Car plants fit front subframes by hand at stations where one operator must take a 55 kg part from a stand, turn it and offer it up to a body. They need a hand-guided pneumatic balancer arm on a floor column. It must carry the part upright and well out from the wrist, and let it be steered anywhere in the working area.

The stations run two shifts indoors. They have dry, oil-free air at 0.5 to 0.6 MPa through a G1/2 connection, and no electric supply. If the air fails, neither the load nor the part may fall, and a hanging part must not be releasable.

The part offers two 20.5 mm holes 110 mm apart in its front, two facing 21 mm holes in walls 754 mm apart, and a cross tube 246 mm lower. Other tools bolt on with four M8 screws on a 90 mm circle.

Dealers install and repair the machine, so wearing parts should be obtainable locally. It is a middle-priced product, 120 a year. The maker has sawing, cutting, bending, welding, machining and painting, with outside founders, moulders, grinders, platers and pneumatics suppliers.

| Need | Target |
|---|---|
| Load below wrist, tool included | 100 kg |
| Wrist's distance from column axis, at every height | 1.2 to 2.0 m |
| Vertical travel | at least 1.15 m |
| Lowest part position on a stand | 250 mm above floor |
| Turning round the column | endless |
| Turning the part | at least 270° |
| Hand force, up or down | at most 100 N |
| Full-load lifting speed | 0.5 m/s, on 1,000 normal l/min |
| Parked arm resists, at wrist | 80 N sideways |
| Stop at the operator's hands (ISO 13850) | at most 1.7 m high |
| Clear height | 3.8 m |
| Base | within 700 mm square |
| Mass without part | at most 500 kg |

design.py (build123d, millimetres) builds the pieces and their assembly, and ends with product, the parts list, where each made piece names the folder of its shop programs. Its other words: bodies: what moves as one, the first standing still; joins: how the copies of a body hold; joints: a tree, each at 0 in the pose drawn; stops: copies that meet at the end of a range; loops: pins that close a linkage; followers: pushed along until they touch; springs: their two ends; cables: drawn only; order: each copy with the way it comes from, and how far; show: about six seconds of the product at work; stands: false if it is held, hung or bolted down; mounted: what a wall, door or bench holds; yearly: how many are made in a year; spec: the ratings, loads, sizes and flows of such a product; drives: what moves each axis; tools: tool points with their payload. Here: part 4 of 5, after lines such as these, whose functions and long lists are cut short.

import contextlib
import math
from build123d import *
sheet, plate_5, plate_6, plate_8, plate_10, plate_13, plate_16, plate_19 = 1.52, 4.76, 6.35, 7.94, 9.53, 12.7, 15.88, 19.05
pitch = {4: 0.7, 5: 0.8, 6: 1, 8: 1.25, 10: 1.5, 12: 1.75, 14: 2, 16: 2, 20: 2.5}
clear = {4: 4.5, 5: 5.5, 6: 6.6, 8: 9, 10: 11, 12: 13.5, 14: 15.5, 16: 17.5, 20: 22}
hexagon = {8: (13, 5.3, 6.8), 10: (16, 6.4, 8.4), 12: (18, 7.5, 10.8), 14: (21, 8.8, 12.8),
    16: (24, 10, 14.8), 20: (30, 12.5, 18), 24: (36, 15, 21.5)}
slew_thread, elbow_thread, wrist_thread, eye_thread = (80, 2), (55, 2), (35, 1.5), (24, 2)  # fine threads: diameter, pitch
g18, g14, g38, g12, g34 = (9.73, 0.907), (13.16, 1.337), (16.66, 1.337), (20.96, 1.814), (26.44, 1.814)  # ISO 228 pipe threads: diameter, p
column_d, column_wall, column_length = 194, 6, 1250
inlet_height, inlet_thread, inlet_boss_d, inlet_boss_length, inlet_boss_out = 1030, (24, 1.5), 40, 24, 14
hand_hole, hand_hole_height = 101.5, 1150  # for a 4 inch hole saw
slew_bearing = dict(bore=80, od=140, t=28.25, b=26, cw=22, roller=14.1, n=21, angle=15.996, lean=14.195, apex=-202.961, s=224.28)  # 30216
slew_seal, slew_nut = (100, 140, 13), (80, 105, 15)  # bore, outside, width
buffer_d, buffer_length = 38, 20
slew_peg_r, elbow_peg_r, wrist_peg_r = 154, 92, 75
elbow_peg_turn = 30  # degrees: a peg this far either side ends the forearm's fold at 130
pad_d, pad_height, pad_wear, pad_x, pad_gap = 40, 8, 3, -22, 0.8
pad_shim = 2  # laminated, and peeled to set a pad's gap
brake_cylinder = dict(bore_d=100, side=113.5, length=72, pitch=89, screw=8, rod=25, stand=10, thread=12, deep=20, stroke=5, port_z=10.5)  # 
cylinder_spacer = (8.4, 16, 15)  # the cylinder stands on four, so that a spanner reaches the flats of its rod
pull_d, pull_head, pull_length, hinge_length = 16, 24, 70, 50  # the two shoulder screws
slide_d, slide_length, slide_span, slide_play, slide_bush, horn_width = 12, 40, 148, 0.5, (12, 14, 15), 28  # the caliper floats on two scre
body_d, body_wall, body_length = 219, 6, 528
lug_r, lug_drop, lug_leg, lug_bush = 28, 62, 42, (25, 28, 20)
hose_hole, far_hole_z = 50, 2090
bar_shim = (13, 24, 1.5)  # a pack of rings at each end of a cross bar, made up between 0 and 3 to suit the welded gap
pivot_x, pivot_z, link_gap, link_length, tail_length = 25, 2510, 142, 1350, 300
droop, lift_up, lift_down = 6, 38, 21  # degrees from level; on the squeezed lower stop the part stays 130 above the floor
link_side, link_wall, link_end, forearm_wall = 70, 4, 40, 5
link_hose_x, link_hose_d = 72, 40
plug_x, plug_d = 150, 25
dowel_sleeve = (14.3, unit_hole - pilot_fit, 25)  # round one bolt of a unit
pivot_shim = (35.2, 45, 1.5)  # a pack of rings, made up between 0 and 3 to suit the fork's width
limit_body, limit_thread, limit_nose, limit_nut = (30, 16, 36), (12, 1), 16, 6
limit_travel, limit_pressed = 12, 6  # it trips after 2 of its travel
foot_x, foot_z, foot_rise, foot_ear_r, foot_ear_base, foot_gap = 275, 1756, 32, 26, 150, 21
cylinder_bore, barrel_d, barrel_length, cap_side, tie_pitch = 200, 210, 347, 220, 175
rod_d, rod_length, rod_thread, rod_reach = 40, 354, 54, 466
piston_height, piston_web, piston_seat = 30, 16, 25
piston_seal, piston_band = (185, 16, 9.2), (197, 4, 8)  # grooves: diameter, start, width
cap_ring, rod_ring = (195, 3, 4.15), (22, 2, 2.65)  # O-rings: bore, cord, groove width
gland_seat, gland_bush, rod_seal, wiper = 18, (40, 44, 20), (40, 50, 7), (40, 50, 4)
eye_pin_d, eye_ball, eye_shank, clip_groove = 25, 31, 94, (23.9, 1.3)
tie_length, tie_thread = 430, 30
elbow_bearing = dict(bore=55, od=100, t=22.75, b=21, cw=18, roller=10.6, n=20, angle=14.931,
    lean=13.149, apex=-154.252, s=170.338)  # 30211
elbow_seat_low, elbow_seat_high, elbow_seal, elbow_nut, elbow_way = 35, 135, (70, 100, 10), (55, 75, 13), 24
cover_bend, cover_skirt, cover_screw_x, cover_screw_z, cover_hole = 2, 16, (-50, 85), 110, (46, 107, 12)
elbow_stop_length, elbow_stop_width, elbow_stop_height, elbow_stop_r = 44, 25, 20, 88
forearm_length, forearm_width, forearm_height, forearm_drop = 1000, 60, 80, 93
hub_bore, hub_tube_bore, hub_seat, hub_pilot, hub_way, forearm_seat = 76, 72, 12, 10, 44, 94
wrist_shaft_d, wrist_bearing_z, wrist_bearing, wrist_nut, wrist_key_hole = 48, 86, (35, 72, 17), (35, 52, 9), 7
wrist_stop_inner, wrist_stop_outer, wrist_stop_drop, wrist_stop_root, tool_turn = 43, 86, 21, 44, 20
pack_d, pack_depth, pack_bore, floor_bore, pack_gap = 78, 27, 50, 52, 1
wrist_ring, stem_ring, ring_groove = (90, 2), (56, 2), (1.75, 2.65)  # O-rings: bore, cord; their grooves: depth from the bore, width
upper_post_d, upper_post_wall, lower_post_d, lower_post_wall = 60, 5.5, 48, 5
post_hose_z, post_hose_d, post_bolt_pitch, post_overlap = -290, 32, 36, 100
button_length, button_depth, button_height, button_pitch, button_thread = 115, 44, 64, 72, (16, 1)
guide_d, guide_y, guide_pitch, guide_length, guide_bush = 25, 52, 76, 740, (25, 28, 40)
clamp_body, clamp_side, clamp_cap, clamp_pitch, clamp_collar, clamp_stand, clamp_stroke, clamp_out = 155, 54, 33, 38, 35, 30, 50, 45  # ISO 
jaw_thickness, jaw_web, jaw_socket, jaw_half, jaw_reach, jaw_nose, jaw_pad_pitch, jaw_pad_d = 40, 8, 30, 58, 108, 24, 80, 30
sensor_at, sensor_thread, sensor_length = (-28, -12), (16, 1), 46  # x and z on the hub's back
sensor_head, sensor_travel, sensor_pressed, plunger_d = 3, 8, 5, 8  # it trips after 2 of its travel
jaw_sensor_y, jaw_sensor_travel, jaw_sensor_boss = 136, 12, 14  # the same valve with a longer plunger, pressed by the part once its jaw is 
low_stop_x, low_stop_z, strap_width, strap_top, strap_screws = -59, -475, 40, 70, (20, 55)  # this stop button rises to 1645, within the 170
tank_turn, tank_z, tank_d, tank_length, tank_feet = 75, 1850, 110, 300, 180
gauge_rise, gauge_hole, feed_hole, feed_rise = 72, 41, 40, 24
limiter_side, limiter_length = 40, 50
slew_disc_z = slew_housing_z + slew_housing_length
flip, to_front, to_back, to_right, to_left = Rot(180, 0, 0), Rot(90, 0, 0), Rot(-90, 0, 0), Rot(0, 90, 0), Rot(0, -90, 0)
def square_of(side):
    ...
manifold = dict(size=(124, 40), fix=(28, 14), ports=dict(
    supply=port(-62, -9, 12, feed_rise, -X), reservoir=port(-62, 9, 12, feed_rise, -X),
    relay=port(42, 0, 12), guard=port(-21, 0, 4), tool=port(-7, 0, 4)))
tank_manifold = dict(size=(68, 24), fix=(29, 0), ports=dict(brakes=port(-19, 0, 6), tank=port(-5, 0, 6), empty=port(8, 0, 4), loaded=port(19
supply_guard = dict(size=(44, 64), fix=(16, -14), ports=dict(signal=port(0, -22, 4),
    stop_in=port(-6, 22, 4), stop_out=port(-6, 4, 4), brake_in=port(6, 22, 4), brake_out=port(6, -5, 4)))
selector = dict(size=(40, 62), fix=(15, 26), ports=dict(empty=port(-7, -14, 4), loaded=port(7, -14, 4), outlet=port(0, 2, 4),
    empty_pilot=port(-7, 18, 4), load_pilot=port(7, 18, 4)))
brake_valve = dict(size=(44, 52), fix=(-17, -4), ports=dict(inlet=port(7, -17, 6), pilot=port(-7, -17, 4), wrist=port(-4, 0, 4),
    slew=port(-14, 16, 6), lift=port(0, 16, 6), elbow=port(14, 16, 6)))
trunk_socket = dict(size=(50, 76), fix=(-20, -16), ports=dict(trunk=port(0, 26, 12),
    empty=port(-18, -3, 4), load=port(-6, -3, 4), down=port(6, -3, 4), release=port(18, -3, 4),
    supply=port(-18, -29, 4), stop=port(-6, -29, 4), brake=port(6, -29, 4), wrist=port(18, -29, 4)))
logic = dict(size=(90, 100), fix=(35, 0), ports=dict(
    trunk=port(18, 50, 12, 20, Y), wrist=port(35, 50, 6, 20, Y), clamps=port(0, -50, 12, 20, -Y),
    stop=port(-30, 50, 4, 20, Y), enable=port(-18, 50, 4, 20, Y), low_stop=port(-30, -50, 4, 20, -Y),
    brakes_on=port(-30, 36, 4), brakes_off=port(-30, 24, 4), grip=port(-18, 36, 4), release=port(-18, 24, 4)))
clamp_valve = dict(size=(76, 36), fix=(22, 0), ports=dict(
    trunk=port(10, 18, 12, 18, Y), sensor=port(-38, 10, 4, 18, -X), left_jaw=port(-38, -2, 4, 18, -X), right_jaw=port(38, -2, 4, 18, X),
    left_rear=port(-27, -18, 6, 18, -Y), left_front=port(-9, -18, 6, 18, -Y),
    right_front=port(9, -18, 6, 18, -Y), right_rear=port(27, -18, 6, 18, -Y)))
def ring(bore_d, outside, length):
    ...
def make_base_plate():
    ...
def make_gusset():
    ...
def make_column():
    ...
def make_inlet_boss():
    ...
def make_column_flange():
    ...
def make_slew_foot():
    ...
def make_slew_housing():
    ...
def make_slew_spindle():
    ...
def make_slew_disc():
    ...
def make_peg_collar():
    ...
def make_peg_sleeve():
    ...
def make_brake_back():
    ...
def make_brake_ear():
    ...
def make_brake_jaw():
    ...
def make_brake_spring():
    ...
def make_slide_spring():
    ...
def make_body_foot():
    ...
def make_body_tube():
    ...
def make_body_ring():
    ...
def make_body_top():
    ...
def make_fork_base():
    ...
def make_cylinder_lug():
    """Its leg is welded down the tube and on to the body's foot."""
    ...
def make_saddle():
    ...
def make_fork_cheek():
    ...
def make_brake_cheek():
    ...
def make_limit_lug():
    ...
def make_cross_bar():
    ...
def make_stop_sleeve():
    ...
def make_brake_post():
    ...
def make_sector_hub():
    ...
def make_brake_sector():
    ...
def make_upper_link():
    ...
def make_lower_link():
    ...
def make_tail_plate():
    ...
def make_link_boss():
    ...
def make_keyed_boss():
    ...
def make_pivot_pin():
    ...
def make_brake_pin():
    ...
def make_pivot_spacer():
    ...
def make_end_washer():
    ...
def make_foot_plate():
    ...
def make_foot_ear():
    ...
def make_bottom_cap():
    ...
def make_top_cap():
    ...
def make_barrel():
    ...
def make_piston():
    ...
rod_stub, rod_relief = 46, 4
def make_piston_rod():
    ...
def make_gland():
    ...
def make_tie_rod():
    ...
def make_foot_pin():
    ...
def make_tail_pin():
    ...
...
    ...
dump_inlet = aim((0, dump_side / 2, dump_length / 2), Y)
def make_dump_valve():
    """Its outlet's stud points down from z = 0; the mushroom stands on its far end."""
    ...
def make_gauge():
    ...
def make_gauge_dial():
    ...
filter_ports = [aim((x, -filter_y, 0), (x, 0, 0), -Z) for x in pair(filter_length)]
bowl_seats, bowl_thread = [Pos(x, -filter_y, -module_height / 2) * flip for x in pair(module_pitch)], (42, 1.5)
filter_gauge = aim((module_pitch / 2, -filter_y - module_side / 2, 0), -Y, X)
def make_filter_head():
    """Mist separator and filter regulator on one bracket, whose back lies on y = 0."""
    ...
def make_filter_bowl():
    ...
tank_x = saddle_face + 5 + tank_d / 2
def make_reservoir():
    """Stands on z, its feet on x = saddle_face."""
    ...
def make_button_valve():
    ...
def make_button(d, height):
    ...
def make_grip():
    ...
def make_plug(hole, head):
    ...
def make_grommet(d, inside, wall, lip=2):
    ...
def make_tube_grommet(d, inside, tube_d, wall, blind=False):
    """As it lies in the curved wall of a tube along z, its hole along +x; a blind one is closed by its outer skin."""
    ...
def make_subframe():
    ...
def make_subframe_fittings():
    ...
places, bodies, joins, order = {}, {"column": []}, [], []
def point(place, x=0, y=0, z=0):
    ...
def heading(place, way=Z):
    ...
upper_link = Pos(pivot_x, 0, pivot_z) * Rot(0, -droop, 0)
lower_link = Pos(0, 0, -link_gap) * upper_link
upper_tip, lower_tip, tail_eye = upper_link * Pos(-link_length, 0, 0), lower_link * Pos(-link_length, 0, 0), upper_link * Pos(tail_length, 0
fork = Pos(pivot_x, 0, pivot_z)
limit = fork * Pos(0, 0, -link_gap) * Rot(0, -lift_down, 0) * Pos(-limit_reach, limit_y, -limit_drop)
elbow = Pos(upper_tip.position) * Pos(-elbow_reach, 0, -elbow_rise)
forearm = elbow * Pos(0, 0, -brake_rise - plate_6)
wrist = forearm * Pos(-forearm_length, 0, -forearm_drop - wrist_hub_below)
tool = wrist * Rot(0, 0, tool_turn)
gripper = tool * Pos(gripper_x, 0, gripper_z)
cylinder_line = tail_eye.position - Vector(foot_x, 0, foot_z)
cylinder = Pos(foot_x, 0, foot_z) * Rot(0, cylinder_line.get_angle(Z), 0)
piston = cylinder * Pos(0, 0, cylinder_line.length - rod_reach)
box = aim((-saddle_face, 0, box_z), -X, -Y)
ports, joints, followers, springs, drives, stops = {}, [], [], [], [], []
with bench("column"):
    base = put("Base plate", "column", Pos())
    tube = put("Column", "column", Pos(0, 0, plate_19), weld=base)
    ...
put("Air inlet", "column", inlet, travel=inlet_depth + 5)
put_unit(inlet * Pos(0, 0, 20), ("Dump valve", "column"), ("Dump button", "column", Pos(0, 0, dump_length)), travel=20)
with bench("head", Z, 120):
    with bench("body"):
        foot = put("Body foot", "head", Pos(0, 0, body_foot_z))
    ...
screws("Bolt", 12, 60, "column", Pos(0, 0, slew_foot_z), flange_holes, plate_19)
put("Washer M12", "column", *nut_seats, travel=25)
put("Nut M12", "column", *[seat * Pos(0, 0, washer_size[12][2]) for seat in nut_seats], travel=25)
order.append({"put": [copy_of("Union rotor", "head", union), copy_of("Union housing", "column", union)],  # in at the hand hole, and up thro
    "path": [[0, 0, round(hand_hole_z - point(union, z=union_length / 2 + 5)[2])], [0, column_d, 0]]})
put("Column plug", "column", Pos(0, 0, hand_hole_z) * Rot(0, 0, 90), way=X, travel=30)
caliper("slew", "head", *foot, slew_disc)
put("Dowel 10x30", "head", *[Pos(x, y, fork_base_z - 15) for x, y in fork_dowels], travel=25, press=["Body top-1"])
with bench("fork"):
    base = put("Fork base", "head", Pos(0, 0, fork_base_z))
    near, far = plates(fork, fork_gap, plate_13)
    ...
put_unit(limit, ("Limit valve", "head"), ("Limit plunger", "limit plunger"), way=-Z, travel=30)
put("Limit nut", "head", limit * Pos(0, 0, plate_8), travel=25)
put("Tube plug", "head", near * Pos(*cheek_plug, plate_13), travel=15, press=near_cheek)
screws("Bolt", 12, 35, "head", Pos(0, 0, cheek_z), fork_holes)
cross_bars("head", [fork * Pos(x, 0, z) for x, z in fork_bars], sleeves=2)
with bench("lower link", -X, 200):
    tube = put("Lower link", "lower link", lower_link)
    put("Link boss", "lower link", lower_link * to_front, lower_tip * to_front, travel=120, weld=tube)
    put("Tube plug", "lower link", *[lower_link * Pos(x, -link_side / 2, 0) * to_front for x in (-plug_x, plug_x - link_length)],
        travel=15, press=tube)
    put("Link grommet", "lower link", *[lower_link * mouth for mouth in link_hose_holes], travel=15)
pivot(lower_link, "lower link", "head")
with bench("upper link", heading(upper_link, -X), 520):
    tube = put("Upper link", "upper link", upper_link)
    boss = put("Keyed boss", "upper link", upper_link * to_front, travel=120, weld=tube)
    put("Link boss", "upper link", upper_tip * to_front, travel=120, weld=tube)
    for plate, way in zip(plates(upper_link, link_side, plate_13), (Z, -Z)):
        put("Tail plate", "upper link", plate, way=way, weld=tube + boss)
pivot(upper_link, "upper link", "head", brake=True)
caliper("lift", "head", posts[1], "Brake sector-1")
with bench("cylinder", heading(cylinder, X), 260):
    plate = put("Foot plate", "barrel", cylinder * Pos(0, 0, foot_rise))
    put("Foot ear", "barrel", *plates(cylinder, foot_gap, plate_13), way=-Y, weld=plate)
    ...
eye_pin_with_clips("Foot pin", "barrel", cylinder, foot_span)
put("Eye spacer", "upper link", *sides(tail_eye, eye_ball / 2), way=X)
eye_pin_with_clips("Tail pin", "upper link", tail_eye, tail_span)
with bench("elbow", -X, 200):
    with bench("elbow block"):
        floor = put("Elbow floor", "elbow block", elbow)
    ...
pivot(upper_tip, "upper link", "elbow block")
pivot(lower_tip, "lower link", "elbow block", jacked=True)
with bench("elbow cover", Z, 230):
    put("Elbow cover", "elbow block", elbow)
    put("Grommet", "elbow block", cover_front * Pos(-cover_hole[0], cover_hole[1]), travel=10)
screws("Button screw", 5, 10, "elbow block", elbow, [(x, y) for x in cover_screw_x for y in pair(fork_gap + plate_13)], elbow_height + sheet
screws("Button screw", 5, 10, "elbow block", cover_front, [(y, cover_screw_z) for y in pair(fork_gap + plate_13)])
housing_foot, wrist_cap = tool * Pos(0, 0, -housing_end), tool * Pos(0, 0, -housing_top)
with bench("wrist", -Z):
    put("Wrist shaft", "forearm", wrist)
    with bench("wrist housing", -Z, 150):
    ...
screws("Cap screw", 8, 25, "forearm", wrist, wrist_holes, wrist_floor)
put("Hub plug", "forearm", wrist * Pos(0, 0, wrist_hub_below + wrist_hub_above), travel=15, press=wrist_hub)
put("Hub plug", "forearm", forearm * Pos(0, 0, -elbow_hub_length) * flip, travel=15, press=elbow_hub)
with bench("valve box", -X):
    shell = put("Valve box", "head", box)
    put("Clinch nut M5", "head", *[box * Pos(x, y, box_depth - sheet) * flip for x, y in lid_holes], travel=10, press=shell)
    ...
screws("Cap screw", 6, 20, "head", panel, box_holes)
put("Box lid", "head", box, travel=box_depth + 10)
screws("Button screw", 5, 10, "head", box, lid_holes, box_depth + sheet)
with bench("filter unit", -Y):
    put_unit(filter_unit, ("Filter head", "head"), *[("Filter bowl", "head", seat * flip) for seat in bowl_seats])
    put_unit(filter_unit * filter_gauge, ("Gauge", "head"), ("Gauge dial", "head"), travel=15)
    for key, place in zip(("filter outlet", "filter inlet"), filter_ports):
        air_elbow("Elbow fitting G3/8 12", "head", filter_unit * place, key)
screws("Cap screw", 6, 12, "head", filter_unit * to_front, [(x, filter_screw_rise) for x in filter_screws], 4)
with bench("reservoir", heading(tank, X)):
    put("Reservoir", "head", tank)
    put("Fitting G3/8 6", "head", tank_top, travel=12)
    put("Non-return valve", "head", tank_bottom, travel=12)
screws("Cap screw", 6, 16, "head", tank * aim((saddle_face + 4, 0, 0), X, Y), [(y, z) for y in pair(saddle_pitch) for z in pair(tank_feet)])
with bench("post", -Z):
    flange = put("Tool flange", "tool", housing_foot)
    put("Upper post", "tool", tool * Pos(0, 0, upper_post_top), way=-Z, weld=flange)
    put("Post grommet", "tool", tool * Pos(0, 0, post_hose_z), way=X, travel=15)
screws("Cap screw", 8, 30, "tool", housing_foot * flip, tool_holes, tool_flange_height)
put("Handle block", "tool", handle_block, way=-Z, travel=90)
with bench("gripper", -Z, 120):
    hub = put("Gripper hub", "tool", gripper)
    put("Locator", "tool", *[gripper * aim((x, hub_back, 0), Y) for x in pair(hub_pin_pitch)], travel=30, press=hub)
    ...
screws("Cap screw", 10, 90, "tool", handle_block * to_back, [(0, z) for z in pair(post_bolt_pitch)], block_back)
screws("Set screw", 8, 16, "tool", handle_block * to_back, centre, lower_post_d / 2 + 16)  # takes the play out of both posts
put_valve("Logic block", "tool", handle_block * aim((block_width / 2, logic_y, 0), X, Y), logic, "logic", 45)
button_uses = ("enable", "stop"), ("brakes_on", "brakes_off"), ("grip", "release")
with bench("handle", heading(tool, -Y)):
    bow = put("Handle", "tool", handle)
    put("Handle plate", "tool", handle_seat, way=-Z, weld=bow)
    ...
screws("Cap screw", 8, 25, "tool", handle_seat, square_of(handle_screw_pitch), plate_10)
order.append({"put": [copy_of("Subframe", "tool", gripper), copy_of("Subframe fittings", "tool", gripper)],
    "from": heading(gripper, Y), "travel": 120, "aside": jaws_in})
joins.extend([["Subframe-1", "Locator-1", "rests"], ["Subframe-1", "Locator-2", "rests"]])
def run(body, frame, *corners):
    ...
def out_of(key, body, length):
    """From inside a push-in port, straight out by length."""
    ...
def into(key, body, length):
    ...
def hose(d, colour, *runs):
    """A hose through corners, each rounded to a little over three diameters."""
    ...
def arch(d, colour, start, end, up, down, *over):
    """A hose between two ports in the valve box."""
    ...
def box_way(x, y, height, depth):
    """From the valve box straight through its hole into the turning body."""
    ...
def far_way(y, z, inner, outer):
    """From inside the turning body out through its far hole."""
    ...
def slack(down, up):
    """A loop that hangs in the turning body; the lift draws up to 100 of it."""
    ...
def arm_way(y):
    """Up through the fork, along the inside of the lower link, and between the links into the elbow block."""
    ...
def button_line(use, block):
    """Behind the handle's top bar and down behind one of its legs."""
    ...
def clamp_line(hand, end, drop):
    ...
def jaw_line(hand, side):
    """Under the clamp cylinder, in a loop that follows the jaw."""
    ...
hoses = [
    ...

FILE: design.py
    arch(6, "black", "stored brakes", "brakes inlet", 21, 20),
    hose(6, "black", out_of("tank outlet", "head", 52), far_way(6, -17, 72, 68)[:1], box_way(-1, -18, 24, 97)[::-1],
        run("head", box, (35, 5, 74)), into("stored tank", "head", 16)),
    hose(4, "blue", out_of("selector outlet", "head", 28), box_way(-9, -2, 100, 72), far_way(4, 4, 73, 140),
        run("head", Pos(), (150, 268, 2190)), into("guard pilot", "barrel", 30)),
    hose(4, "blue", out_of("supply stop_out", "head", 43), box_way(-19, -6, 86, 38), far_way(-1, 18, 74, 127),
        run("head", Pos(), (150, 205, 2160)), into("guard stop_in", "barrel", 50)),
    hose(4, "blue", out_of("trunk release", "head", 14), box_way(-13, 12, 62, 60), run("head", Pos(), (-37, 27, 2150)), into("limit inlet", "head", 25)),
    hose(4, "blue", out_of("limit outlet", "head", 25), run("head", Pos(), (-44, 16, 2150)), box_way(-2, 10, 77, 29)[::-1],
        run("head", box, (29, 40, 79)), into("set_down release", "head", 20)),
    hose(4, "blue", out_of("guard stop_out", "barrel", 30), into("blocking pilot", "barrel", 25)),
    hose(4, "blue", out_of("set_down cylinder", "head", 16), box_way(14, 14, 66, 131), far_way(-9, 12, 75, 152),
        run("head", Pos(), (160, 170, 2140)), run("barrel", cylinder, (-48, 140, 476)), into("blocking sense", "barrel", 12)),
    hose(6, "black", out_of("brakes slew", "head", 20), box_way(-13, -8, 70, 44), far_way(-16, 6, 49, 134),
        run("head", Pos(), (140, 128, 2040), (140, 128, 1660)), into("slew brake", "slew caliper", 90)),
    hose(6, "black", out_of("brakes lift", "head", 21), box_way(-8, -17, 72, 60), far_way(13, 5, 70, 150),
        run("head", Pos(), (30, 165, 2110), (-60, 165, 2260), (-130, 108, 2400)), into("lift brake", "lift caliper", 70)),
    hose(6, "black", out_of("brakes elbow", "head", 22), box_way(4, 16, 72, 131), slack((-77, 12), (-52, -65)), arm_way(10),
        run("elbow block", elbow, (72, cover_hole[0], 138), (68, cover_hole[0], 185), (-58, cover_hole[0], 185),
            (-58, *cover_hole[:2]), (-125, *cover_hole[:2]), (-250, 75, cover_hole[1])), into("elbow brake", "elbow caliper", 54)),
    hose(12, "black", out_of("trunk trunk", "head", 47), box_way(16, -1, 107, 186), slack((76, -48), (-34, -80)), arm_way(-6),
        run("elbow block", elbow, (75, 0, 137), (75, 0, 212.5), (0, 0, 212.5)),
        run("forearm", forearm, (0, 0, -forearm_drop), (-forearm_length, 0, -forearm_drop)),
        run("tool", tool, (0, 0, post_hose_z + 28)), into("logic trunk", "tool", 87)),
    hose(6, "black", out_of("logic wrist", "tool", 80), run("tool", tool, (50, 106, -200)), into("wrist brake", "tool", 90)),
    hose(12, "black", out_of("logic clamps", "tool", 70), into("clamps trunk", "tool", 110)),
    *[button_line(use, block) for block, uses in enumerate(button_uses) for use in uses],
    *[clamp_line(hand, end, drop) for hand in ("left", "right") for end, drop in (("rear", 42), ("front", 54))],
    jaw_line("left", -1), jaw_line("right", 1),
    hose(4, "black", out_of("sensor", "tool", 20), into("clamps sensor", "tool", 24)),
    hose(4, "black", out_of("logic low_stop", "tool", 447),  # past the hub, under it, and down behind the strap
        run("tool", gripper, (low_stop_x, -32, -128), (low_stop_x, -32, -410), (low_stop_x, 32, -440)), into("low stop", "tool", 30))]


# ---- Materials and catalogue names ----

yellow, slate, black, zinc = "#e8d51c paint", "#27414f paint", "black paint", "zinc steel"
s235, s355, c45, dc01 = "mild steel S235", "structural steel S355", "steel C45", "steel DC01"
alloy, shaft_steel, aluminium = "alloy steel 42CrMo4", "hardened shaft steel", "aluminium 6061-T6"
made = [
    (s235, yellow, "Base plate, Column, Gusset, Column flange, Slew foot, Body foot, Body tube, Body ring, Body top, Cylinder lug, Saddle"),
    (s235, yellow, "Fork base, Fork cheek, Brake cheek, Limit lug, Inlet boss, Elbow stop, Jack block"),
    (s235, yellow, "Elbow floor, Elbow cheek, Brake back, Brake ear, Brake jaw, Lower post, Brake post, End washer"),
    (s355, yellow, "Upper link, Lower link, Tail plate, Forearm, Slew housing, Link boss, Keyed boss, Elbow housing, Elbow hub, Wrist hub, Tool flange"),
    (s355, yellow, "Wrist stop"),
    (s235, black, "Foot plate, Foot ear"),
    (s235, slate, "Handle plate, Clamp flange, Stop strap"),
    (s355, slate, "Handle"),
    (s235, "#b5aab3 paint", "Upper post"),
    (s355, zinc, "Slew disc, Elbow disc, Pivot spacer, Eye spacer, Peg collar"),
    (s355, "#a8972e zinc steel", "Brake sector, Sector hub"),
    (dc01, yellow, "Elbow cover"),
    (dc01, "#d8182a paint", "Valve box, Box lid"),
    (alloy, "blackened steel", "Slew spindle, Elbow spindle, Locator"),
    (alloy, yellow, "Wrist shaft, Cross bar"),
    (shaft_steel, "ground steel", "Pivot pin, Brake pin, Foot pin, Tail pin"),
    (shaft_steel, "chrome", "Piston rod, Guide bar"),
    (c45, zinc, "Tie rod"),
    (aluminium, black, "Bottom cap, Top cap, Gland"),
    (aluminium, "aluminium", "Piston, Valve panel"),
    ("aluminium 6063-T6", "anodised aluminium", "Barrel"),
    (aluminium, "#0f5f68 paint", "Wrist housing, Wrist cap"),
    (aluminium, "anodised aluminium", "Wrist piston"),
    (aluminium, slate, "Handle block, Button block, Gripper hub, Clamp jaw, Rest arm"),
    (dc01, zinc, "Wrist plate"),
    ("spring steel", zinc, "Brake spring, Slide spring, Wrist spring")]
pieces = {name: dict(folder=name.lower().replace(" ", "_"), material=material, finish=finish)
    for material, finish, names in made for name in names.split(", ")}
standards = {"Cap screw": "ISO4762", "Countersunk screw": "ISO10642", "Button screw": "ISO7380", "Set screw": "ISO4026", "Bolt": "ISO4017",
    "Washer": "ISO7089", "Nut": "ISO4032", "Lock nut": "ISO7040", "Dowel": "ISO2338", "Clinch nut": "CLINCH"}
pieces.update({name: dict(bought=f"{standards[kind]} {size}") for name in places for kind, _, size in [name.rpartition(" ")] if kind in standards})
pieces.update({"Jam nut M24": dict(bought="ISO4035 M24x2"), "Rod nut M12": dict(bought="ISO4032 M12x1.25"), "Limit nut": dict(bought="ISO4035 M12x1")})
pieces.update({f"{name} O-ring": dict(bought=f"ORING {d}x{cord}", material="rubber NBR")
    for name, (d, cord, *_) in dict(Rod=rod_ring, Cap=cap_ring, Wrist=wrist_ring, Stem=stem_ring).items()})
for name in ("Bolt M12x35", "Bolt M14x45", "Washer M14"):
    pieces[name]["finish"] = "blackened steel"


def thread(male, size, length, place=Pos()):
    """A thread that runs down from a place; size is (diameter, pitch)."""
    return {"male": male, "d": size[0], "pitch": size[1], "from": point(place), "to": point(place, z=-length)}


pieces["Tie rod"]["threads"] = [thread(True, (16, 2), tie_thread, end) for end in (Pos(0, 0, tie_length), flip)]
pieces["Foot plate"]["threads"] = [thread(False, (16, 2), plate_19, Pos(x, y, plate_19)) for x, y in square_of(tie_pitch)]
pieces["Piston rod"]["threads"] = [thread(True, (20, 2.5), rod_stub - piston_web + 1 - rod_relief, Pos(0, 0, -rod_stub) * flip),
    thread(True, eye_thread, rod_thread - 5, Pos(0, 0, rod_length + rod_thread))]


def buy(catalogue, *parts):
    """Each part is (name, material, finish, grams, threads...)."""
    for name, material, finish, grams, *threads in parts:
        pieces[name] = dict(bought=catalogue, material=material, finish=finish, grams=grams, **({"threads": threads} if threads else {}))


race, plated, nitrile, urethane, nylon = "bearing steel 100Cr6", "nickel-plated brass", "rubber NBR", "TPU", "PA6"
buy("taper roller bearing 30216, 80 x 140 x 28.25", ("Slew bearing cup", race, "ground steel", 528),
    ("Slew bearing cone", race, "ground steel", 1072))
buy("taper roller bearing 30211, 55 x 100 x 22.75", ("Elbow bearing cup", race, "ground steel", 231),
    ("Elbow bearing cone", race, "ground steel", 469))
buy("angular contact ball bearing 7207-2RS, 35 x 72 x 17", ("Wrist bearing outer ring", race, "ground steel", 185),
    ("Wrist bearing inner ring", race, "ground steel", 95))
buy("oval flanged bearing unit UCFL207, shaft 35, bolts 130 apart", ("Bearing unit", "cast iron", black, 770),
    ("Bearing unit outer ring", race, "blackened steel", 264), ("Bearing unit inner ring", race, "blackened steel", 216))
buy("rotary shaft seal 100 x 140 x 13, type A, nbr", ("Slew seal", nitrile, "black rubber", 135))
buy("rotary shaft seal 70 x 100 x 10, type A, nbr", ("Elbow seal", nitrile, "black rubber", 55))
buy("self-locking shaft nut KMK16, M80 x 2", ("Slew nut", c45, "blackened steel", 390, thread(False, slew_thread, slew_nut[2], flip)))
buy("self-locking shaft nut KMK11, M55 x 2", ("Elbow nut", c45, "blackened steel", 185, thread(False, elbow_thread, elbow_nut[2], flip)))
buy("self-locking shaft nut KMK7, M35 x 1.5", ("Wrist nut", c45, "blackened steel", 80, thread(False, wrist_thread, wrist_nut[2], flip)))
for name, (d, outside, length), grams in (
        ("Lug bush", lug_bush, 19), ("Gland bush", gland_bush, 40), ("Guide bush", guide_bush, 37), ("Slide bush", slide_bush, 5)):
    buy(f"wrapped composite bush {d} x {outside} x {length}",
        (name, "mild steel strip with sintered bronze and PTFE lining", "tin-plated steel", grams))
buy("shoulder screw 10 x 50, M8, ISO 7379, 12.9", ("Hinge screw", alloy, "blackened steel", 45, thread(True, (8, pitch[8]), 13)))
buy("shoulder screw 16 x 70, M12, ISO 7379, 12.9", ("Pull screw", alloy, "blackened steel", 159, thread(True, (12, pitch[12]), 18)))

buy("shoulder screw 12 x 40, M10, ISO 7379, 12.9", ("Slide screw", alloy, "blackened steel", 58, thread(True, (10, pitch[10]), 16)))
buy("spherical washer with wide seat, DIN 6319 C and G, for M16", ("Spherical washer", c45, "blackened steel", 80))
buy("hollow dowel sleeve 16 x 25, for an M14 bolt", ("Dowel sleeve", c45, "bright steel", 8))
buy("steel grease shield for bearing 30216, outer-sealing", ("Slew shield", dc01, zinc, 30))
buy("steel grease shield for bearing 30211, outer-sealing", ("Elbow shield", dc01, zinc, 16))
buy("pack of shim rings 35 x 45 x 1.5, DIN 988, of 0.1, 0.2 and 0.5", ("Pivot shim", dc01, "bright steel", 7))
buy("pack of shim washers 13 x 24 x 1.5, of 0.1, 0.2 and 0.5", ("Bar shim", dc01, "bright steel", 4))
buy("steel spacer sleeve 8.4 x 16 x 15, for M8", ("Cylinder spacer", "mild steel", zinc, 17))
buy("laminated peel shim 5.5 x 30 x 2, leaves of 0.05", ("Pad shim", "stainless steel 304", "bright steel", 10))
buy("dry friction disc 76 x 2.5, steel core lined on both sides, square bore 38",
    ("Friction disc", "steel with bonded friction lining", "dark grey plastic", 42))
buy("parallel key DIN6885 A 10 x 8 x 50, steel C45", ("Key", c45, "bright steel", 30))
buy("shaft circlip DIN 471 25 x 1.2, groove 23.9 x 1.3", ("Circlip", "spring steel", "blackened steel", 2))
buy("female rod end M24 x 2, right-hand, bore 25, 60 kN",
    ("Rod end", c45, "blackened steel", 590, thread(False, eye_thread, 42, Pos(0, 0, -eye_shank) * flip)),
    ("Rod end ball", race, "ground steel", 170))
buy("low-friction pneumatic piston seal 200 x 185 x 9, polyurethane u-cup, 16 bar", ("Piston seal", urethane, "blue plastic", 38))
buy("low-friction pneumatic rod seal 40 x 50 x 7, polyurethane u-cup, 16 bar", ("Rod seal", urethane, "blue plastic", 5))
buy("rod wiper 40 x 50 x 4, polyurethane", ("Wiper", urethane, "black rubber", 3))
buy("piston guide tape 8 x 1.5, cut for bore 200, PTFE with carbon", ("Guide band", "PTFE", "black plastic", 25))
buy("polyurethane buffer sleeve 25 x 44 x 126, 95 Shore A", ("Stop sleeve", urethane, "black rubber", 151))
buy("polyurethane buffer sleeve 18 x 38 x 20, 95 Shore A", ("Peg sleeve", urethane, "black rubber", 21))
buy("round friction pad 40 x 8, countersunk for M5", ("Brake pad", "phenolic laminate", "dark grey plastic", 19))
buy("polyurethane rest pad 30 x 8, countersunk for M5", ("Jaw pad", urethane, "#d08a3c plastic", 6))
buy("compact air cylinder 100 x 5, inside thread M12, 4410 N at 6 bar",
    ("Brake cylinder", aluminium, "anodised aluminium", 1750, *[thread(False, g18, 7.5, place) for place in compact_ports(**brake_cylinder)]),
    ("Brake rod", "stainless steel 304", "bright steel", 480,
        thread(False, (12, pitch[12]), brake_cylinder["deep"] + 1, Pos(0, 0, brake_cylinder["length"] + brake_cylinder["stand"]))))
buy("ISO air cylinder 40 x 50, magnetic piston, 754 N at 6 bar",
    ("Clamp cylinder", aluminium, "anodised aluminium", 650, *[thread(False, g14, 10, place) for place in clamp_ports],
        *[thread(False, (6, 1), 16, Pos(x, y, -clamp_body) * flip) for x, y in square_of(clamp_pitch)]),
    ("Clamp rod", c45, "chrome", 285, thread(True, (12, 1.25), 24, Pos(0, 0, clamp_stand) * flip)))
buy("bulkhead air inlet G1/2 to 12 mm tube, M24 x 1.5, 10 bar",
    ("Air inlet", plated, "nickel", 150, thread(True, inlet_thread, inlet_boss_length), thread(False, g12, 14, Pos(0, 0, 20))))
buy("latching emergency stop dump valve 3/2, G1/2, mushroom head, with silencer, 10 bar",
    ("Dump valve", aluminium, "anodised aluminium", 290, thread(True, g12, stud_length[g12]), thread(False, g12, 14, dump_inlet)),
    ("Dump button", nylon, "#e01c34 plastic", 15))
buy("single-passage rotary union for air, G3/8 to 12 mm tube, 10 bar",
    ("Union rotor", "stainless steel 304", "bright steel", 80, thread(True, g38, 10)), ("Union housing", aluminium, "anodised aluminium", 260))
for name, size, catalogue, finish, grams in (
        ("Fitting G3/8 12", g38, "push-in pneumatic fitting G3/8, 12 mm tube, straight, 10 bar", "nickel", 32),
        ("Fitting G3/8 6", g38, "push-in pneumatic fitting G3/8, 6 mm tube, straight, 10 bar", "nickel", 26),
        ("Non-return valve", g38, "non-return valve G3/8, 12 mm push-in, 10 bar", "nickel", 48),
        ("Elbow fitting G3/8 12", g38, "push-in elbow G3/8, 12 mm tube, swivelling, 10 bar", "black plastic", 42),
        ("Elbow fitting G1/8 6", g18, "push-in elbow G1/8, 6 mm tube, swivelling, 10 bar", "black plastic", 12),
        ("Throttle elbow G1/4 6", g14, "one-way flow control elbow G1/4, 6 mm tube, swivelling, 10 bar", "blue plastic", 22),
        ("Silencer G1/8", g18, "sintered bronze silencer G1/8", "bronze", 7), ("Silencer G3/4", g34, "sintered bronze silencer G3/4", "bronze", 85)):
    buy(catalogue, (name, plated, finish, grams, thread(True, size, stud_length[size])))
buy("air filter unit G3/8: regulator 0 to 8 bar and 0.3 micron mist separator, on bracket",
    ("Filter head", "aluminium A380", "black paint", 620, *[thread(False, g38, 11, place) for place in filter_ports],
        thread(False, g18, 11, filter_gauge),
     *[thread(False, bowl_thread, 8, seat) for seat in bowl_seats]), ("Filter bowl", "PC", "#9a9890 plastic", 95, thread(True, bowl_thread, 7, flip)))
buy("air reservoir 2 litres, 10 bar, G3/8, with feet and drain cock",
    ("Reservoir", s235, yellow, 2300, *[thread(False, g38, 12, Pos(tank_x, 0) * turn * Pos(0, 0, tank_length / 2)) for turn in (Pos(), flip)]))
buy("miniature air gauge 39 mm, rear stud G1/8, 1 MPa", ("Gauge", "mild steel", black, 62, thread(True, g18, 8)),
    ("Gauge dial", aluminium, "white paint", 2))
buy("pilot-operated precision air relay, outlet and exhaust G3/4, inlet G3/8, pilot G1/8, 0 to 8 bar, 4000 l/min",
    ("Relay", "aluminium A380", black, 780, thread(False, g34, 14, flip), thread(False, g34, 14, relay_exhaust), thread(False, g38, 14, relay_inlet),
        thread(False, g18, 8, relay_pilot)))
buy("pressure threshold valve 3/2, screw-in G1/8 with one-way throttle, vents below 0.16 MPa, 4 mm push-in, 10 bar",
    ("Pilot guard", aluminium, black, 95, thread(True, g18, stud_length[g18])))
buy("pressure limiter G3/8, adjustable and lockable, set to 0.40 MPa, 1500 normal l/min, 10 bar",
    ("Pressure limiter", aluminium, "light grey paint", 200, thread(True, g38, stud_length[g38]), thread(False, g38, 14, Pos(0, 0, limiter_length))))
buy("air-piloted 2/2 blocking valve, banjo G3/4, normally shut both ways, with flow fuse, throttled sensing port and manual override, 10 bar",
    ("Blocking valve", aluminium, black, 380, thread(True, g34, stud_length[g34]), thread(True, g34, stud_length[g34], relay_seat * flip)))
buy("air-piloted bleed valve with adjustable pressure threshold and gauge port, 4 mm push-in, 10 bar",
    ("Set-down valve", aluminium, "light grey paint", 290, thread(False, g18, 11, Pos(0, 0, gauge_rise))))
buy("plunger valve 2/2, cartridge M16 x 1, travel 8, trips at 2, 4 mm push-in, 10 bar",
    ("Part sensor", plated, "nickel", 48, thread(True, sensor_thread, 12)), ("Sensor plunger", "stainless steel 304", "bright steel", 8))
buy("plunger valve 2/2, cartridge M16 x 1, travel 12, trips at 2, 4 mm push-in, 10 bar",
    ("Jaw sensor", plated, "nickel", 46, thread(True, sensor_thread, 12)), ("Jaw plunger", "stainless steel 304", "bright steel", 10))
buy("plunger limit valve 3/2, normally open, spring return, nose M12 x 1, travel 12, trips at 2, 4 mm push-in, 10 bar",
    ("Limit valve", aluminium, "anodised aluminium", 50, thread(True, limit_thread, limit_nose, Pos(0, 0, limit_nose))),
    ("Limit plunger", "stainless steel 304", "bright steel", 15))
for name, catalogue, finish, grams in (
        ("Manifold", "air manifold, push-in 3 x 12 and 2 x 4 mm, 10 bar", "anodised aluminium", 290),
        ("Tank manifold", "air manifold, push-in 2 x 6 and 2 x 4 mm, 10 bar", "anodised aluminium", 120),
        ("Supply guard", "pressure threshold valve 2 x 3/2, vents below 0.40 MPa, 4 mm push-in, 10 bar", "light grey paint", 210),
        ("Precision regulator", "precision pilot regulator, non-bleed, 4 mm push-in, 0.1 to 8 bar", "light grey paint", 190),
        ("Selector valve", "air-piloted 2 x 3/2 valve, both normally shut, with shuttle outlet, 4 mm push-in, 10 bar", "anodised aluminium", 180),
        ("Brake valve", "air-piloted 3/2 valve, normally open, four outlets, 6 and 4 mm push-in, 10 bar", "anodised aluminium", 170),
        ("Trunk socket", "keyed multi-core air connector, 8 tubes, 10 bar", "black plastic", 170),
        ("Logic block", "pneumatic logic block with two-hand grip and release, two stop ports, set-down interlock and latches, 10 bar", "#1d2f33 paint", 690),
        ("Clamp valve", "air-piloted 5/2 impulse valve with pressure regulator and three sensor ports, 6 and 4 mm push-in, 10 bar", "#2a6fd0 paint", 230)):
    buy(catalogue, (name, aluminium, finish, grams))
buy("push-button bleed valve M16 x 1, 4 mm push-in, 10 bar", ("Push valve", plated, "nickel", 55, thread(True, button_thread, 12)),
    ("Push button", nylon, "black plastic", 3))
buy("latching emergency stop bleed valve M16 x 1, mushroom head, 4 mm push-in, 10 bar",
    ("Stop valve", plated, "nickel", 58, thread(True, button_thread, 12)), ("Stop button", nylon, "#e01c34 plastic", 12))
buy("push-on handle grip for 28 mm tube", ("Grip", "rubber EPDM", "#e01c34 plastic", 38))
buy("rubber plug for a 25 mm hole, flat head 29", ("Tube plug", "rubber EPDM", "black plastic", 5))
buy("rubber plug for a 76 mm bore, flat head 82", ("Hub plug", "rubber EPDM", "#e8d51c plastic", 28))
for name, d in (("Column plug", column_d), ("Body plug", body_d)):
    buy(f"blind rubber grommet for a 4 inch hole, 6 mm wall, as it lies in a {d} tube", (name, "rubber EPDM", "#e8d51c plastic", 36))
buy("rubber grommet for a 40 mm hole, 40 x 34, 1.5 mm panel", ("Box grommet", nitrile, "black rubber", 3))
buy("rubber grommet for a 12 mm hole, 12 x 7, 1.5 mm panel", ("Grommet", nitrile, "black rubber", 1))
buy("rubber grommet for a 25 mm hole, 25 x 13, 6 mm wall", ("Hose grommet", nitrile, "black rubber", 5))
buy("rubber grommet for a 50 mm hole, 50 x 45, 6 mm wall", ("Body grommet", nitrile, "black rubber", 7))
buy("rubber grommet for a 32 mm hole, 32 x 29, 5.5 mm wall", ("Post grommet", nitrile, "black rubber", 3))
buy("rubber grommet for a 40 mm hole, 40 x 36, 4 mm panel", ("Link grommet", nitrile, "black rubber", 4))
buy("rubber grommet for a 50 mm hole, 50 x 45, 5 mm panel", ("Panel grommet", nitrile, "black rubber", 6))
buy("car subframe, pressed steel, with its fittings", ("Subframe", s235, slate, 38000), ("Subframe fittings", s235, "#bdb6be paint", 17000))
pieces["Circlip"]["flexible"] = pieces["Guide band"]["flexible"] = True
for name in ("Subframe", "Subframe fittings"):
    pieces[name]["prop"] = True


def placed(name, piece):
    return [place * piece for place in places[name]]


if __name__ == "__main__":
    assembly = Compound(children=[
        places["Base plate"][0] * make_base_plate(),  # Base plate-1
        places["Column"][0] * make_column(),  # Column-1
        *placed("Gusset", make_gusset()),  # Gusset
        places["Column flange"][0] * make_column_flange(),  # Column flange-1
        places["Inlet boss"][0] * make_inlet_boss(),  # Inlet boss-1
        places["Air inlet"][0] * make_air_inlet(),  # Air inlet-1
        places["Dump valve"][0] * make_dump_valve(),  # Dump valve-1
        places["Dump button"][0] * make_button(40, 14),  # Dump button-1
        places["Body foot"][0] * make_body_foot(),  # Body foot-1
        places["Body tube"][0] * make_body_tube(),  # Body tube-1
        places["Body ring"][0] * make_body_ring(),  # Body ring-1
        places["Body top"][0] * make_body_top(),  # Body top-1
        places["Cylinder lug"][0] * make_cylinder_lug(),  # Cylinder lug-1
        *placed("Saddle", make_saddle()),  # Saddle
        *placed("Tube plug", make_plug(plug_d, plug_d + 4)),  # Tube plug
        places["Hose grommet"][0] * make_tube_grommet(plug_d, 13, body_d, body_wall),  # Hose grommet-1
        *placed("Body grommet", make_tube_grommet(hose_hole, 45, body_d, body_wall)),  # Body grommet
        places["Lug bush"][0] * make_bush(*lug_bush),  # Lug bush-1
        places["Slew spindle"][0] * make_slew_spindle(),  # Slew spindle-1
        places["Fitting G3/8 12"][0] * make_fitting(g38, 12),  # Fitting G3/8 12-1
        *placed("Cap screw M12x35", make_cap_screw(12, 35)),  # Cap screw M12x35
        places["Body plug"][0] * make_tube_grommet(hand_hole, hand_hole - 8, body_d, body_wall, blind=True),  # Body plug-1
        places["Slew housing"][0] * make_slew_housing(),  # Slew housing-1
        places["Slew foot"][0] * make_slew_foot(),  # Slew foot-1
        *placed("Slew bearing cup", make_taper_cup(**slew_bearing)),  # Slew bearing cup
        *placed("Slew bearing cone", make_taper_cone(**slew_bearing)),  # Slew bearing cone
        places["Slew seal"][0] * make_lip_seal(*slew_seal),  # Slew seal-1
        places["Slew disc"][0] * make_slew_disc(),  # Slew disc-1
        *placed("Countersunk screw M6x16", make_sunk_screw(6, 16)),  # Countersunk screw M6x16
        places["Slew shield"][0] * make_shield(**slew_bearing),  # Slew shield-1
        places["Slew nut"][0] * make_lock_nut(*slew_nut),  # Slew nut-1
        places["Union rotor"][0] * make_union_rotor(),  # Union rotor-1
        places["Union housing"][0] * make_union_housing(),  # Union housing-1
        places["Column plug"][0] * make_tube_grommet(hand_hole, hand_hole - 8, column_d, column_wall, blind=True),  # Column plug-1
        *placed("Washer M12", make_washer(12)),  # Washer M12
        *placed("Bolt M12x60", make_hex_bolt(12, 60)),  # Bolt M12x60
        *placed("Nut M12", make_nut(12, hexagon[12][2])),  # Nut M12
        *placed("Brake back", make_brake_back()),  # Brake back
        *placed("Brake ear", make_brake_ear()),  # Brake ear
        *placed("Slide bush", make_bush(*slide_bush)),  # Slide bush
        *placed("Pad shim", ring(clear[5], jaw_pad_d, pad_shim)),  # Pad shim
        *placed("Brake pad", make_pad(pad_d)),  # Brake pad
        *placed("Countersunk screw M5x16", make_sunk_screw(5, 16)),  # Countersunk screw M5x16
        *placed("Brake cylinder", make_compact_body(**brake_cylinder)),  # Brake cylinder
        *placed("Brake rod", make_compact_rod(**brake_cylinder)),  # Brake rod
        *placed("Cylinder spacer", ring(*cylinder_spacer)),  # Cylinder spacer
        *placed("Cap screw M8x100", make_cap_screw(8, 100)),  # Cap screw M8x100
        *placed("Brake spring", make_brake_spring()),  # Brake spring
        *placed("Brake jaw", make_brake_jaw()),  # Brake jaw
        *placed("Hinge screw", make_shoulder_screw(10, hinge_length)),  # Hinge screw
        *placed("Lock nut M8", make_nut(8, hexagon[8][2], 2.4)),  # Lock nut M8
        *placed("Spherical washer", make_spherical_washer()),  # Spherical washer
        *placed("Pull screw", make_shoulder_screw(pull_d, pull_length)),  # Pull screw
        *placed("Silencer G1/8", make_silencer(g18)),  # Silencer G1/8
        *placed("Elbow fitting G1/8 6", make_elbow_fitting(g18, 6)),  # Elbow fitting G1/8 6
        *placed("Slide spring", make_slide_spring()),  # Slide spring
        *placed("Slide screw", make_shoulder_screw(slide_d, slide_length)),  # Slide screw
        *placed("Cap screw M10x35", make_cap_screw(10, 35)),  # Cap screw M10x35
        *placed("Dowel 10x30", make_dowel(10, 30)),  # Dowel 10x30
        places["Fork base"][0] * make_fork_base(),  # Fork base-1
        places["Fork cheek"][0] * make_fork_cheek(),  # Fork cheek-1
        places["Brake cheek"][0] * make_brake_cheek(),  # Brake cheek-1
        places["Limit lug"][0] * make_limit_lug(),  # Limit lug-1
        places["Limit valve"][0] * make_limit_valve(),  # Limit valve-1
        places["Limit plunger"][0] * make_plunger(limit_nose, limit_travel, 0),  # Limit plunger-1
        places["Limit nut"][0] * make_nut(limit_thread[0], limit_nut),  # Limit nut-1
        *placed("Bolt M12x35", make_hex_bolt(12, 35)),  # Bolt M12x35
        *placed("Cross bar", make_cross_bar()),  # Cross bar
        *placed("Stop sleeve", make_stop_sleeve()),  # Stop sleeve
        *placed("Bar shim", ring(*bar_shim)),  # Bar shim
        places["Lower link"][0] * make_lower_link(),  # Lower link-1
        *placed("Link boss", make_link_boss()),  # Link boss
        *placed("Link grommet", make_grommet(link_hose_d, 36, link_wall)),  # Link grommet
        *placed("Pivot pin", make_pivot_pin()),  # Pivot pin
        *placed("Pivot spacer", make_pivot_spacer()),  # Pivot spacer
        *placed("Pivot shim", ring(*pivot_shim)),  # Pivot shim
        *placed("Bearing unit", make_unit_housing()),  # Bearing unit
        *placed("Bearing unit outer ring", make_unit_outer_ring()),  # Bearing unit outer ring
        *placed("Bearing unit inner ring", make_unit_inner_ring()),  # Bearing unit inner ring
        *placed("Dowel sleeve", ring(*dowel_sleeve)),  # Dowel sleeve
        *placed("Set screw M10x25", make_set_screw(10, 25)),  # Set screw M10x25
        *placed("Nut M14", make_nut(14, hexagon[14][2])),  # Nut M14
        *placed("Washer M14", make_washer(14)),  # Washer M14
        *placed("Bolt M14x45", make_hex_bolt(14, 45)),  # Bolt M14x45
        *placed("End washer", make_end_washer()),  # End washer
        *placed("Countersunk screw M10x30", make_sunk_screw(10, 30)),  # Countersunk screw M10x30
        places["Upper link"][0] * make_upper_link(),  # Upper link-1
        places["Keyed boss"][0] * make_keyed_boss(),  # Keyed boss-1
        *placed("Tail plate", make_tail_plate()),  # Tail plate
        places["Brake pin"][0] * make_brake_pin(),  # Brake pin-1
        *placed("Key", make_key()),  # Key
        places["Brake sector"][0] * make_brake_sector(),  # Brake sector-1
        places["Sector hub"][0] * make_sector_hub(),  # Sector hub-1
        *placed("Brake post", make_brake_post()),  # Brake post
        places["Foot plate"][0] * make_foot_plate(),  # Foot plate-1
        *placed("Foot ear", make_foot_ear()),  # Foot ear
        places["Bottom cap"][0] * make_bottom_cap(),  # Bottom cap-1
        *placed("Silencer G3/4", make_silencer(g34)),  # Silencer G3/4
        places["Barrel"][0] * make_barrel(),  # Barrel-1
        places["Piston rod"][0] * make_piston_rod(),  # Piston rod-1
        places["Rod O-ring"][0] * make_o_ring(*rod_ring[:2]),  # Rod O-ring-1
        places["Piston"][0] * make_piston(),  # Piston-1
        places["Washer M20"][0] * make_washer(20),  # Washer M20-1
        places["Lock nut M20"][0] * make_nut(20, hexagon[20][2], 6),  # Lock nut M20-1
        places["Piston seal"][0] * make_u_cup(piston_seal[0], cylinder_bore, piston_seal[2] - 0.2),  # Piston seal-1
        places["Guide band"][0] * make_guide_band(),  # Guide band-1
        places["Top cap"][0] * make_top_cap(),  # Top cap-1
        places["Cap O-ring"][0] * make_o_ring(*cap_ring[:2]),  # Cap O-ring-1
        places["Rod seal"][0] * make_u_cup(*rod_seal),  # Rod seal-1
        places["Gland"][0] * make_gland(),  # Gland-1
        places["Gland bush"][0] * make_bush(*gland_bush),  # Gland bush-1
        places["Wiper"][0] * make_wiper(),  # Wiper-1
        *placed("Cap screw M6x35", make_cap_screw(6, 35)),  # Cap screw M6x35
        *placed("Tie rod", make_tie_rod()),  # Tie rod
        *placed("Nut M16", make_nut(16, hexagon[16][2])),  # Nut M16
        places["Blocking valve"][0] * make_blocking_valve(),  # Blocking valve-1
        places["Relay"][0] * make_relay(),  # Relay-1
        places["Pilot guard"][0] * make_pilot_guard(),  # Pilot guard-1
        places["Pressure limiter"][0] * make_limiter(),  # Pressure limiter-1
        *placed("Elbow fitting G3/8 12", make_elbow_fitting(g38, 12)),  # Elbow fitting G3/8 12
        places["Jam nut M24"][0] * make_nut(24, 12),  # Jam nut M24-1
        places["Rod end"][0] * make_rod_end(),  # Rod end-1
        places["Rod end ball"][0] * make_rod_end_ball(),  # Rod end ball-1
        places["Foot pin"][0] * make_foot_pin(),  # Foot pin-1
        *placed("Circlip", make_circlip()),  # Circlip
        *placed("Eye spacer", make_eye_spacer()),  # Eye spacer
        places["Tail pin"][0] * make_tail_pin(),  # Tail pin-1
        places["Elbow floor"][0] * make_elbow_floor(),  # Elbow floor-1
        places["Elbow housing"][0] * make_elbow_housing(),  # Elbow housing-1
        *placed("Elbow cheek", make_elbow_cheek()),  # Elbow cheek
        places["Elbow stop"][0] * make_elbow_stop(),  # Elbow stop-1
        *placed("Jack block", make_jack_block()),  # Jack block
        places["Forearm"][0] * make_forearm(),  # Forearm-1
        places["Elbow hub"][0] * make_elbow_hub(),  # Elbow hub-1
        places["Wrist hub"][0] * make_wrist_hub(),  # Wrist hub-1
        places["Wrist stop"][0] * make_wrist_stop(),  # Wrist stop-1
        places["Elbow disc"][0] * make_elbow_disc(),  # Elbow disc-1
        places["Elbow spindle"][0] * make_elbow_spindle(),  # Elbow spindle-1
        *placed("Peg collar", make_peg_collar()),  # Peg collar
        *placed("Peg sleeve", make_peg_sleeve()),  # Peg sleeve
        *placed("Lock nut M12", make_nut(12, hexagon[12][2], 3.6)),  # Lock nut M12
        places["Elbow seal"][0] * make_lip_seal(*elbow_seal),  # Elbow seal-1
        *placed("Elbow bearing cup", make_taper_cup(**elbow_bearing)),  # Elbow bearing cup
        *placed("Elbow bearing cone", make_taper_cone(**elbow_bearing)),  # Elbow bearing cone
        places["Elbow shield"][0] * make_shield(**elbow_bearing),  # Elbow shield-1
        places["Elbow nut"][0] * make_lock_nut(*elbow_nut),  # Elbow nut-1
        places["Elbow cover"][0] * make_elbow_cover(),  # Elbow cover-1
        places["Grommet"][0] * make_grommet(cover_hole[2], 7, sheet, lip=1.2),  # Grommet-1
        *placed("Button screw M5x10", make_button_screw(10)),  # Button screw M5x10
        places["Wrist shaft"][0] * make_wrist_shaft(),  # Wrist shaft-1
        places["Wrist housing"][0] * make_wrist_housing(),  # Wrist housing-1
        *placed("Wrist bearing outer ring", make_wrist_outer_ring()),  # Wrist bearing outer ring
        *placed("Wrist bearing inner ring", make_wrist_inner_ring()),  # Wrist bearing inner ring
        places["Wrist nut"][0] * make_lock_nut(*wrist_nut),  # Wrist nut-1
        *placed("Dowel 6x16", make_dowel(6, 16)),  # Dowel 6x16
        *placed("Wrist plate", make_wrist_plate()),  # Wrist plate
        *placed("Friction disc", make_friction_disc()),  # Friction disc
        *placed("Wrist spring", make_wrist_spring()),  # Wrist spring
        places["Wrist cap"][0] * make_wrist_cap(),  # Wrist cap-1
        places["Wrist piston"][0] * make_wrist_piston(),  # Wrist piston-1
        places["Wrist O-ring"][0] * make_o_ring(*wrist_ring),  # Wrist O-ring-1
        places["Stem O-ring"][0] * make_o_ring(*stem_ring),  # Stem O-ring-1
        *placed("Cap screw M8x30", make_cap_screw(8, 30)),  # Cap screw M8x30
        *placed("Hub plug", make_plug(hub_bore, hub_bore + 6)),  # Hub plug
        places["Valve box"][0] * make_valve_box(),  # Valve box-1
        places["Box grommet"][0] * make_grommet(feed_hole, feed_hole - 6, sheet),  # Box grommet-1
        *placed("Clinch nut M5", make_clinch_nut(5)),  # Clinch nut M5
        *placed("Clinch nut M6", make_clinch_nut(6)),  # Clinch nut M6
        places["Valve panel"][0] * make_valve_panel(),  # Valve panel-1
        places["Panel grommet"][0] * make_grommet(hose_hole, 45, plate_5),  # Panel grommet-1
        places["Manifold"][0] * make_valve(**manifold),  # Manifold-1
        places["Tank manifold"][0] * make_valve(**tank_manifold),  # Tank manifold-1
        places["Supply guard"][0] * make_valve(**supply_guard),  # Supply guard-1
        *placed("Cap screw M4x40", make_cap_screw(4, 40)),  # Cap screw M4x40
        *placed("Precision regulator", make_regulator()),  # Precision regulator
        places["Selector valve"][0] * make_valve(**selector),  # Selector valve-1
        places["Set-down valve"][0] * make_set_down_valve(),  # Set-down valve-1
        places["Brake valve"][0] * make_valve(**brake_valve),  # Brake valve-1
        places["Trunk socket"][0] * make_valve(**trunk_socket),  # Trunk socket-1
        *placed("Gauge", make_gauge()),  # Gauge
        *placed("Gauge dial", make_gauge_dial()),  # Gauge dial
        *placed("Cap screw M6x20", make_cap_screw(6, 20)),  # Cap screw M6x20
        places["Box lid"][0] * make_box_lid(),  # Box lid-1
        places["Filter head"][0] * make_filter_head(),  # Filter head-1
        *placed("Filter bowl", make_filter_bowl()),  # Filter bowl
        *placed("Cap screw M6x12", make_cap_screw(6, 12)),  # Cap screw M6x12
        places["Reservoir"][0] * make_reservoir(),  # Reservoir-1
        *placed("Non-return valve", make_fitting(g38, 12, check_length)),  # Non-return valve
        places["Fitting G3/8 6"][0] * make_fitting(g38, 6),  # Fitting G3/8 6-1
        *placed("Cap screw M6x16", make_cap_screw(6, 16)),  # Cap screw M6x16
        places["Tool flange"][0] * make_tool_flange(),  # Tool flange-1
        places["Upper post"][0] * make_upper_post(),  # Upper post-1
        places["Post grommet"][0] * make_tube_grommet(post_hose_d, 29, upper_post_d, upper_post_wall),  # Post grommet-1
        places["Handle block"][0] * make_handle_block(),  # Handle block-1
        places["Gripper hub"][0] * make_gripper_hub(),  # Gripper hub-1
        *placed("Locator", make_locator()),  # Locator
        places["Lower post"][0] * make_lower_post(),  # Lower post-1
        *placed("Cap screw M10x80", make_cap_screw(10, 80)),  # Cap screw M10x80
        places["Set screw M8x12"][0] * make_set_screw(8, 12),  # Set screw M8x12-1
        *placed("Guide bar", make_guide_bar()),  # Guide bar
        *placed("Set screw M8x8", make_set_screw(8, 8)),  # Set screw M8x8

        *placed("Clamp cylinder", make_clamp_cylinder()),  # Clamp cylinder
        *placed("Clamp rod", make_clamp_rod()),  # Clamp rod
        *placed("Clamp flange", make_clamp_flange()),  # Clamp flange
        *placed("Countersunk screw M6x20", make_sunk_screw(6, 20)),  # Countersunk screw M6x20
        *placed("Cap screw M8x25", make_cap_screw(8, 25)),  # Cap screw M8x25
        *placed("Throttle elbow G1/4 6", make_elbow_fitting(g14, 6)),  # Throttle elbow G1/4 6
        *placed("Clamp jaw", make_clamp_jaw()),  # Clamp jaw
        *placed("Guide bush", make_bush(*guide_bush)),  # Guide bush
        *placed("Jaw pad", make_pad(jaw_pad_d)),  # Jaw pad
        *placed("Rod nut M12", make_nut(12, hexagon[12][2])),  # Rod nut M12
        places["Clamp valve"][0] * make_valve(**clamp_valve),  # Clamp valve-1
        *placed("Cap screw M4x45", make_cap_screw(4, 45)),  # Cap screw M4x45
        places["Part sensor"][0] * make_sensor(sensor_travel),  # Part sensor-1
        places["Sensor plunger"][0] * make_plunger(sensor_head, sensor_travel, sensor_pressed),  # Sensor plunger-1
        *placed("Jaw sensor", make_sensor(jaw_sensor_travel)),  # Jaw sensor
        *placed("Jaw plunger", make_plunger(sensor_head, jaw_sensor_travel, sensor_pressed)),  # Jaw plunger
        places["Rest arm"][0] * make_rest_arm(),  # Rest arm-1
        places["Stop strap"][0] * make_stop_strap(),  # Stop strap-1
        *placed("Cap screw M8x45", make_cap_screw(8, 45)),  # Cap screw M8x45
        *placed("Cap screw M10x90", make_cap_screw(10, 90)),  # Cap screw M10x90
        places["Set screw M8x16"][0] * make_set_screw(8, 16),  # Set screw M8x16-1
        places["Logic block"][0] * make_valve(**logic),  # Logic block-1
        places["Handle"][0] * make_handle(),  # Handle-1
        places["Handle plate"][0] * make_handle_plate(),  # Handle plate-1
        *placed("Button block", make_button_block()),  # Button block
        *placed("Push valve", make_button_valve()),  # Push valve
        *placed("Push button", make_button(22, 5)),  # Push button
        *placed("Stop valve", make_button_valve()),  # Stop valve
        *placed("Stop button", make_button(36, 12)),  # Stop button
        *placed("Grip", make_grip()),  # Grip
        places["Subframe"][0] * make_subframe(),  # Subframe-1
        places["Subframe fittings"][0] * make_subframe_fittings(),  # Subframe fittings-1
    ])

lift_range = [droop - lift_down, droop + lift_up]
elbow_range, wrist_swing = (180 - math.degrees(math.asin((buffer_d + width) / 2 / r)) for width, r in ((elbow_stop_width, elbow_peg_r), (plate_13, wrist_peg_r)))
elbow_range, wrist_range = round(elbow_range - elbow_peg_turn, 1), [round(side * wrist_swing - tool_turn, 1) for side in (-1, 1)]
strokes = [math.dist(point(fork * Rot(0, angle, 0), tail_length), (foot_x, 0, foot_z)) - cylinder_line.length for angle in (lift_up, -lift_down)]
payload = 100

# There is no electric supply and no board. Air, dry and free of oil, comes from a lockable shut-off valve of the shop's line,
# at 0.5 to 0.6 MPa and up to 900 normal litres a minute (full load, rising at 0.5 m/s):
#   main rail, 12 mm: dump valve (the stop on the column), inlet, rotary union, slew spindle, filter unit, manifold
#   lift cylinder: manifold, 12 mm, non-return valve, limiter (0.40 MPa), relay, blocking valve, rod side. Both valves are screwed into the G3/4 port, so no hose
#     bears the load, and the relay holds its pressure at the cylinder; the piston side breathes through its silencer
#   stored air: manifold, 12 mm, non-return valve, reservoir, 6 mm, tank manifold. It feeds the pilots and the brakes, so neither sags with the supply
#   balance pilot, 4 mm: tank manifold, empty (0.19 MPa) and loaded (0.27 MPa) regulators, selector, pilot guard, relay. The trunk's empty core
#     opens one side of the selector and its load core the other; with neither, the selector vents the pilot
#   blocking valve: shut both ways unless its pilot has pressure, by way of the trunk's stop core, the supply guard and the pilot guard.
#     Any stop, "brakes on" or a burst hose vents that line; so does the supply guard under 0.40 MPa of supply, and the pilot guard under
#     0.16 MPa of pilot, while its throttle still holds up the relay. The arm then rests on the trapped air; the flow fuse shuts above 0.7 m/s
#   brakes, 6 mm: tank manifold, brake valve, slew, lift and elbow calipers, and by the trunk's wrist core the wrist brake. They are on
#     unless the trunk's brake core has pressure; it too passes the supply guard, so a low or lost supply closes them
#   tool rail: manifold, supply core of the trunk, logic block, which feeds the clamp valve (multi-core)
#   two clamps, 6 mm to both ends: clamp valve, which stays as set when the air fails; the part hangs on pins, not by friction
#   buttons, 4 mm each, to the logic block: the left hand holds enable while the right presses grip or release; brakes on, brakes off, two stops
#   part sensor and two jaw sensors, 4 mm each, by way of the clamp valve: the load core has pressure only while all three are pressed, that is
#     with the part seated and each jaw within 3 of shut on it; the empty core only while both jaw sensors are free. A stalled jaw never lifts
#   set-down interlock: release shuts the blocking valve and, by way of the limit valve, lets the set-down valve bleed the cylinder slowly
#     through its sensing port. A hanging part only sinks, at the loaded pressure; once it stands, the pressure falls to the empty one, and only
#     then the down core opens the jaws. The limit valve cuts release off before the lower stop takes any weight, so stands are 220 high or more
# The brakes only park the axes. With a friction of 0.28 they hold at 0.5 MPa: slew 230, lift 260, elbow 180 and wrist 180 N m,
# the last on twelve faces of 31.5 mean radius, at 0.7 MPa on the linings.
product = {
    "name": "Pneumatic balancing manipulator",
    "yearly": 120,
    "pieces": pieces,
    "bodies": bodies,
    "joins": joins,
    "joints": [
        # Slew, elbow and wrist are swung by hand; their brakes only park them
        dict(name="slew", type="hinge", on="column", moves="head", at=[0, 0, slew_disc_z], axis=[0, 0, 1], holds_by="hand"),
        dict(name="lift", type="hinge", on="head", moves="upper link", at=point(upper_link), axis=[0, 1, 0],
            range=lift_range, holds_by=["Piston-1", "Barrel-1"]),
        dict(name="lower link", type="hinge", on="head", moves="lower link", at=point(lower_link), axis=[0, 1, 0], range=lift_range),
        dict(name="levelling", type="hinge", on="upper link", moves="elbow block", at=point(upper_tip), axis=[0, -1, 0], range=lift_range),
        dict(name="cylinder swing", type="hinge", on="head", moves="barrel", at=point(cylinder), axis=[0, 1, 0], range=[-5, 1]),
        dict(name="stroke", type="slide", on="barrel", moves="piston", at=point(piston),
            axis=heading(cylinder), range=[math.floor(strokes[0]), math.ceil(strokes[1])]),
        dict(name="elbow", type="hinge", on="elbow block", moves="forearm", at=point(elbow),
            axis=[0, 0, 1], range=[-elbow_range, elbow_range], holds_by="hand"),
        dict(name="wrist", type="hinge", on="forearm", moves="tool", at=point(wrist), axis=[0, 0, 1], range=wrist_range, holds_by="hand"),
        dict(name="wrist brake", type="slide", on="tool", moves="wrist piston", at=point(wrist_cap), axis=[0, 0, -1], range=[0, pack_gap]),
        dict(name="limit valve", type="slide", on="head", moves="limit plunger", at=point(limit), axis=heading(limit), range=[-limit_travel, 0]),
        dict(name="part sensor", type="slide", on="tool", moves="sensor plunger", at=point(sensor), axis=heading(sensor),
            range=[sensor_pressed - sensor_travel, 0], holds_by="load"),
        *joints],
    "loops": [
        dict(between=["lower link", "elbow block"], at=point(lower_tip), axis=[0, 1, 0]),
        dict(between=["piston", "upper link"], at=point(tail_eye), axis=[0, 1, 0])],
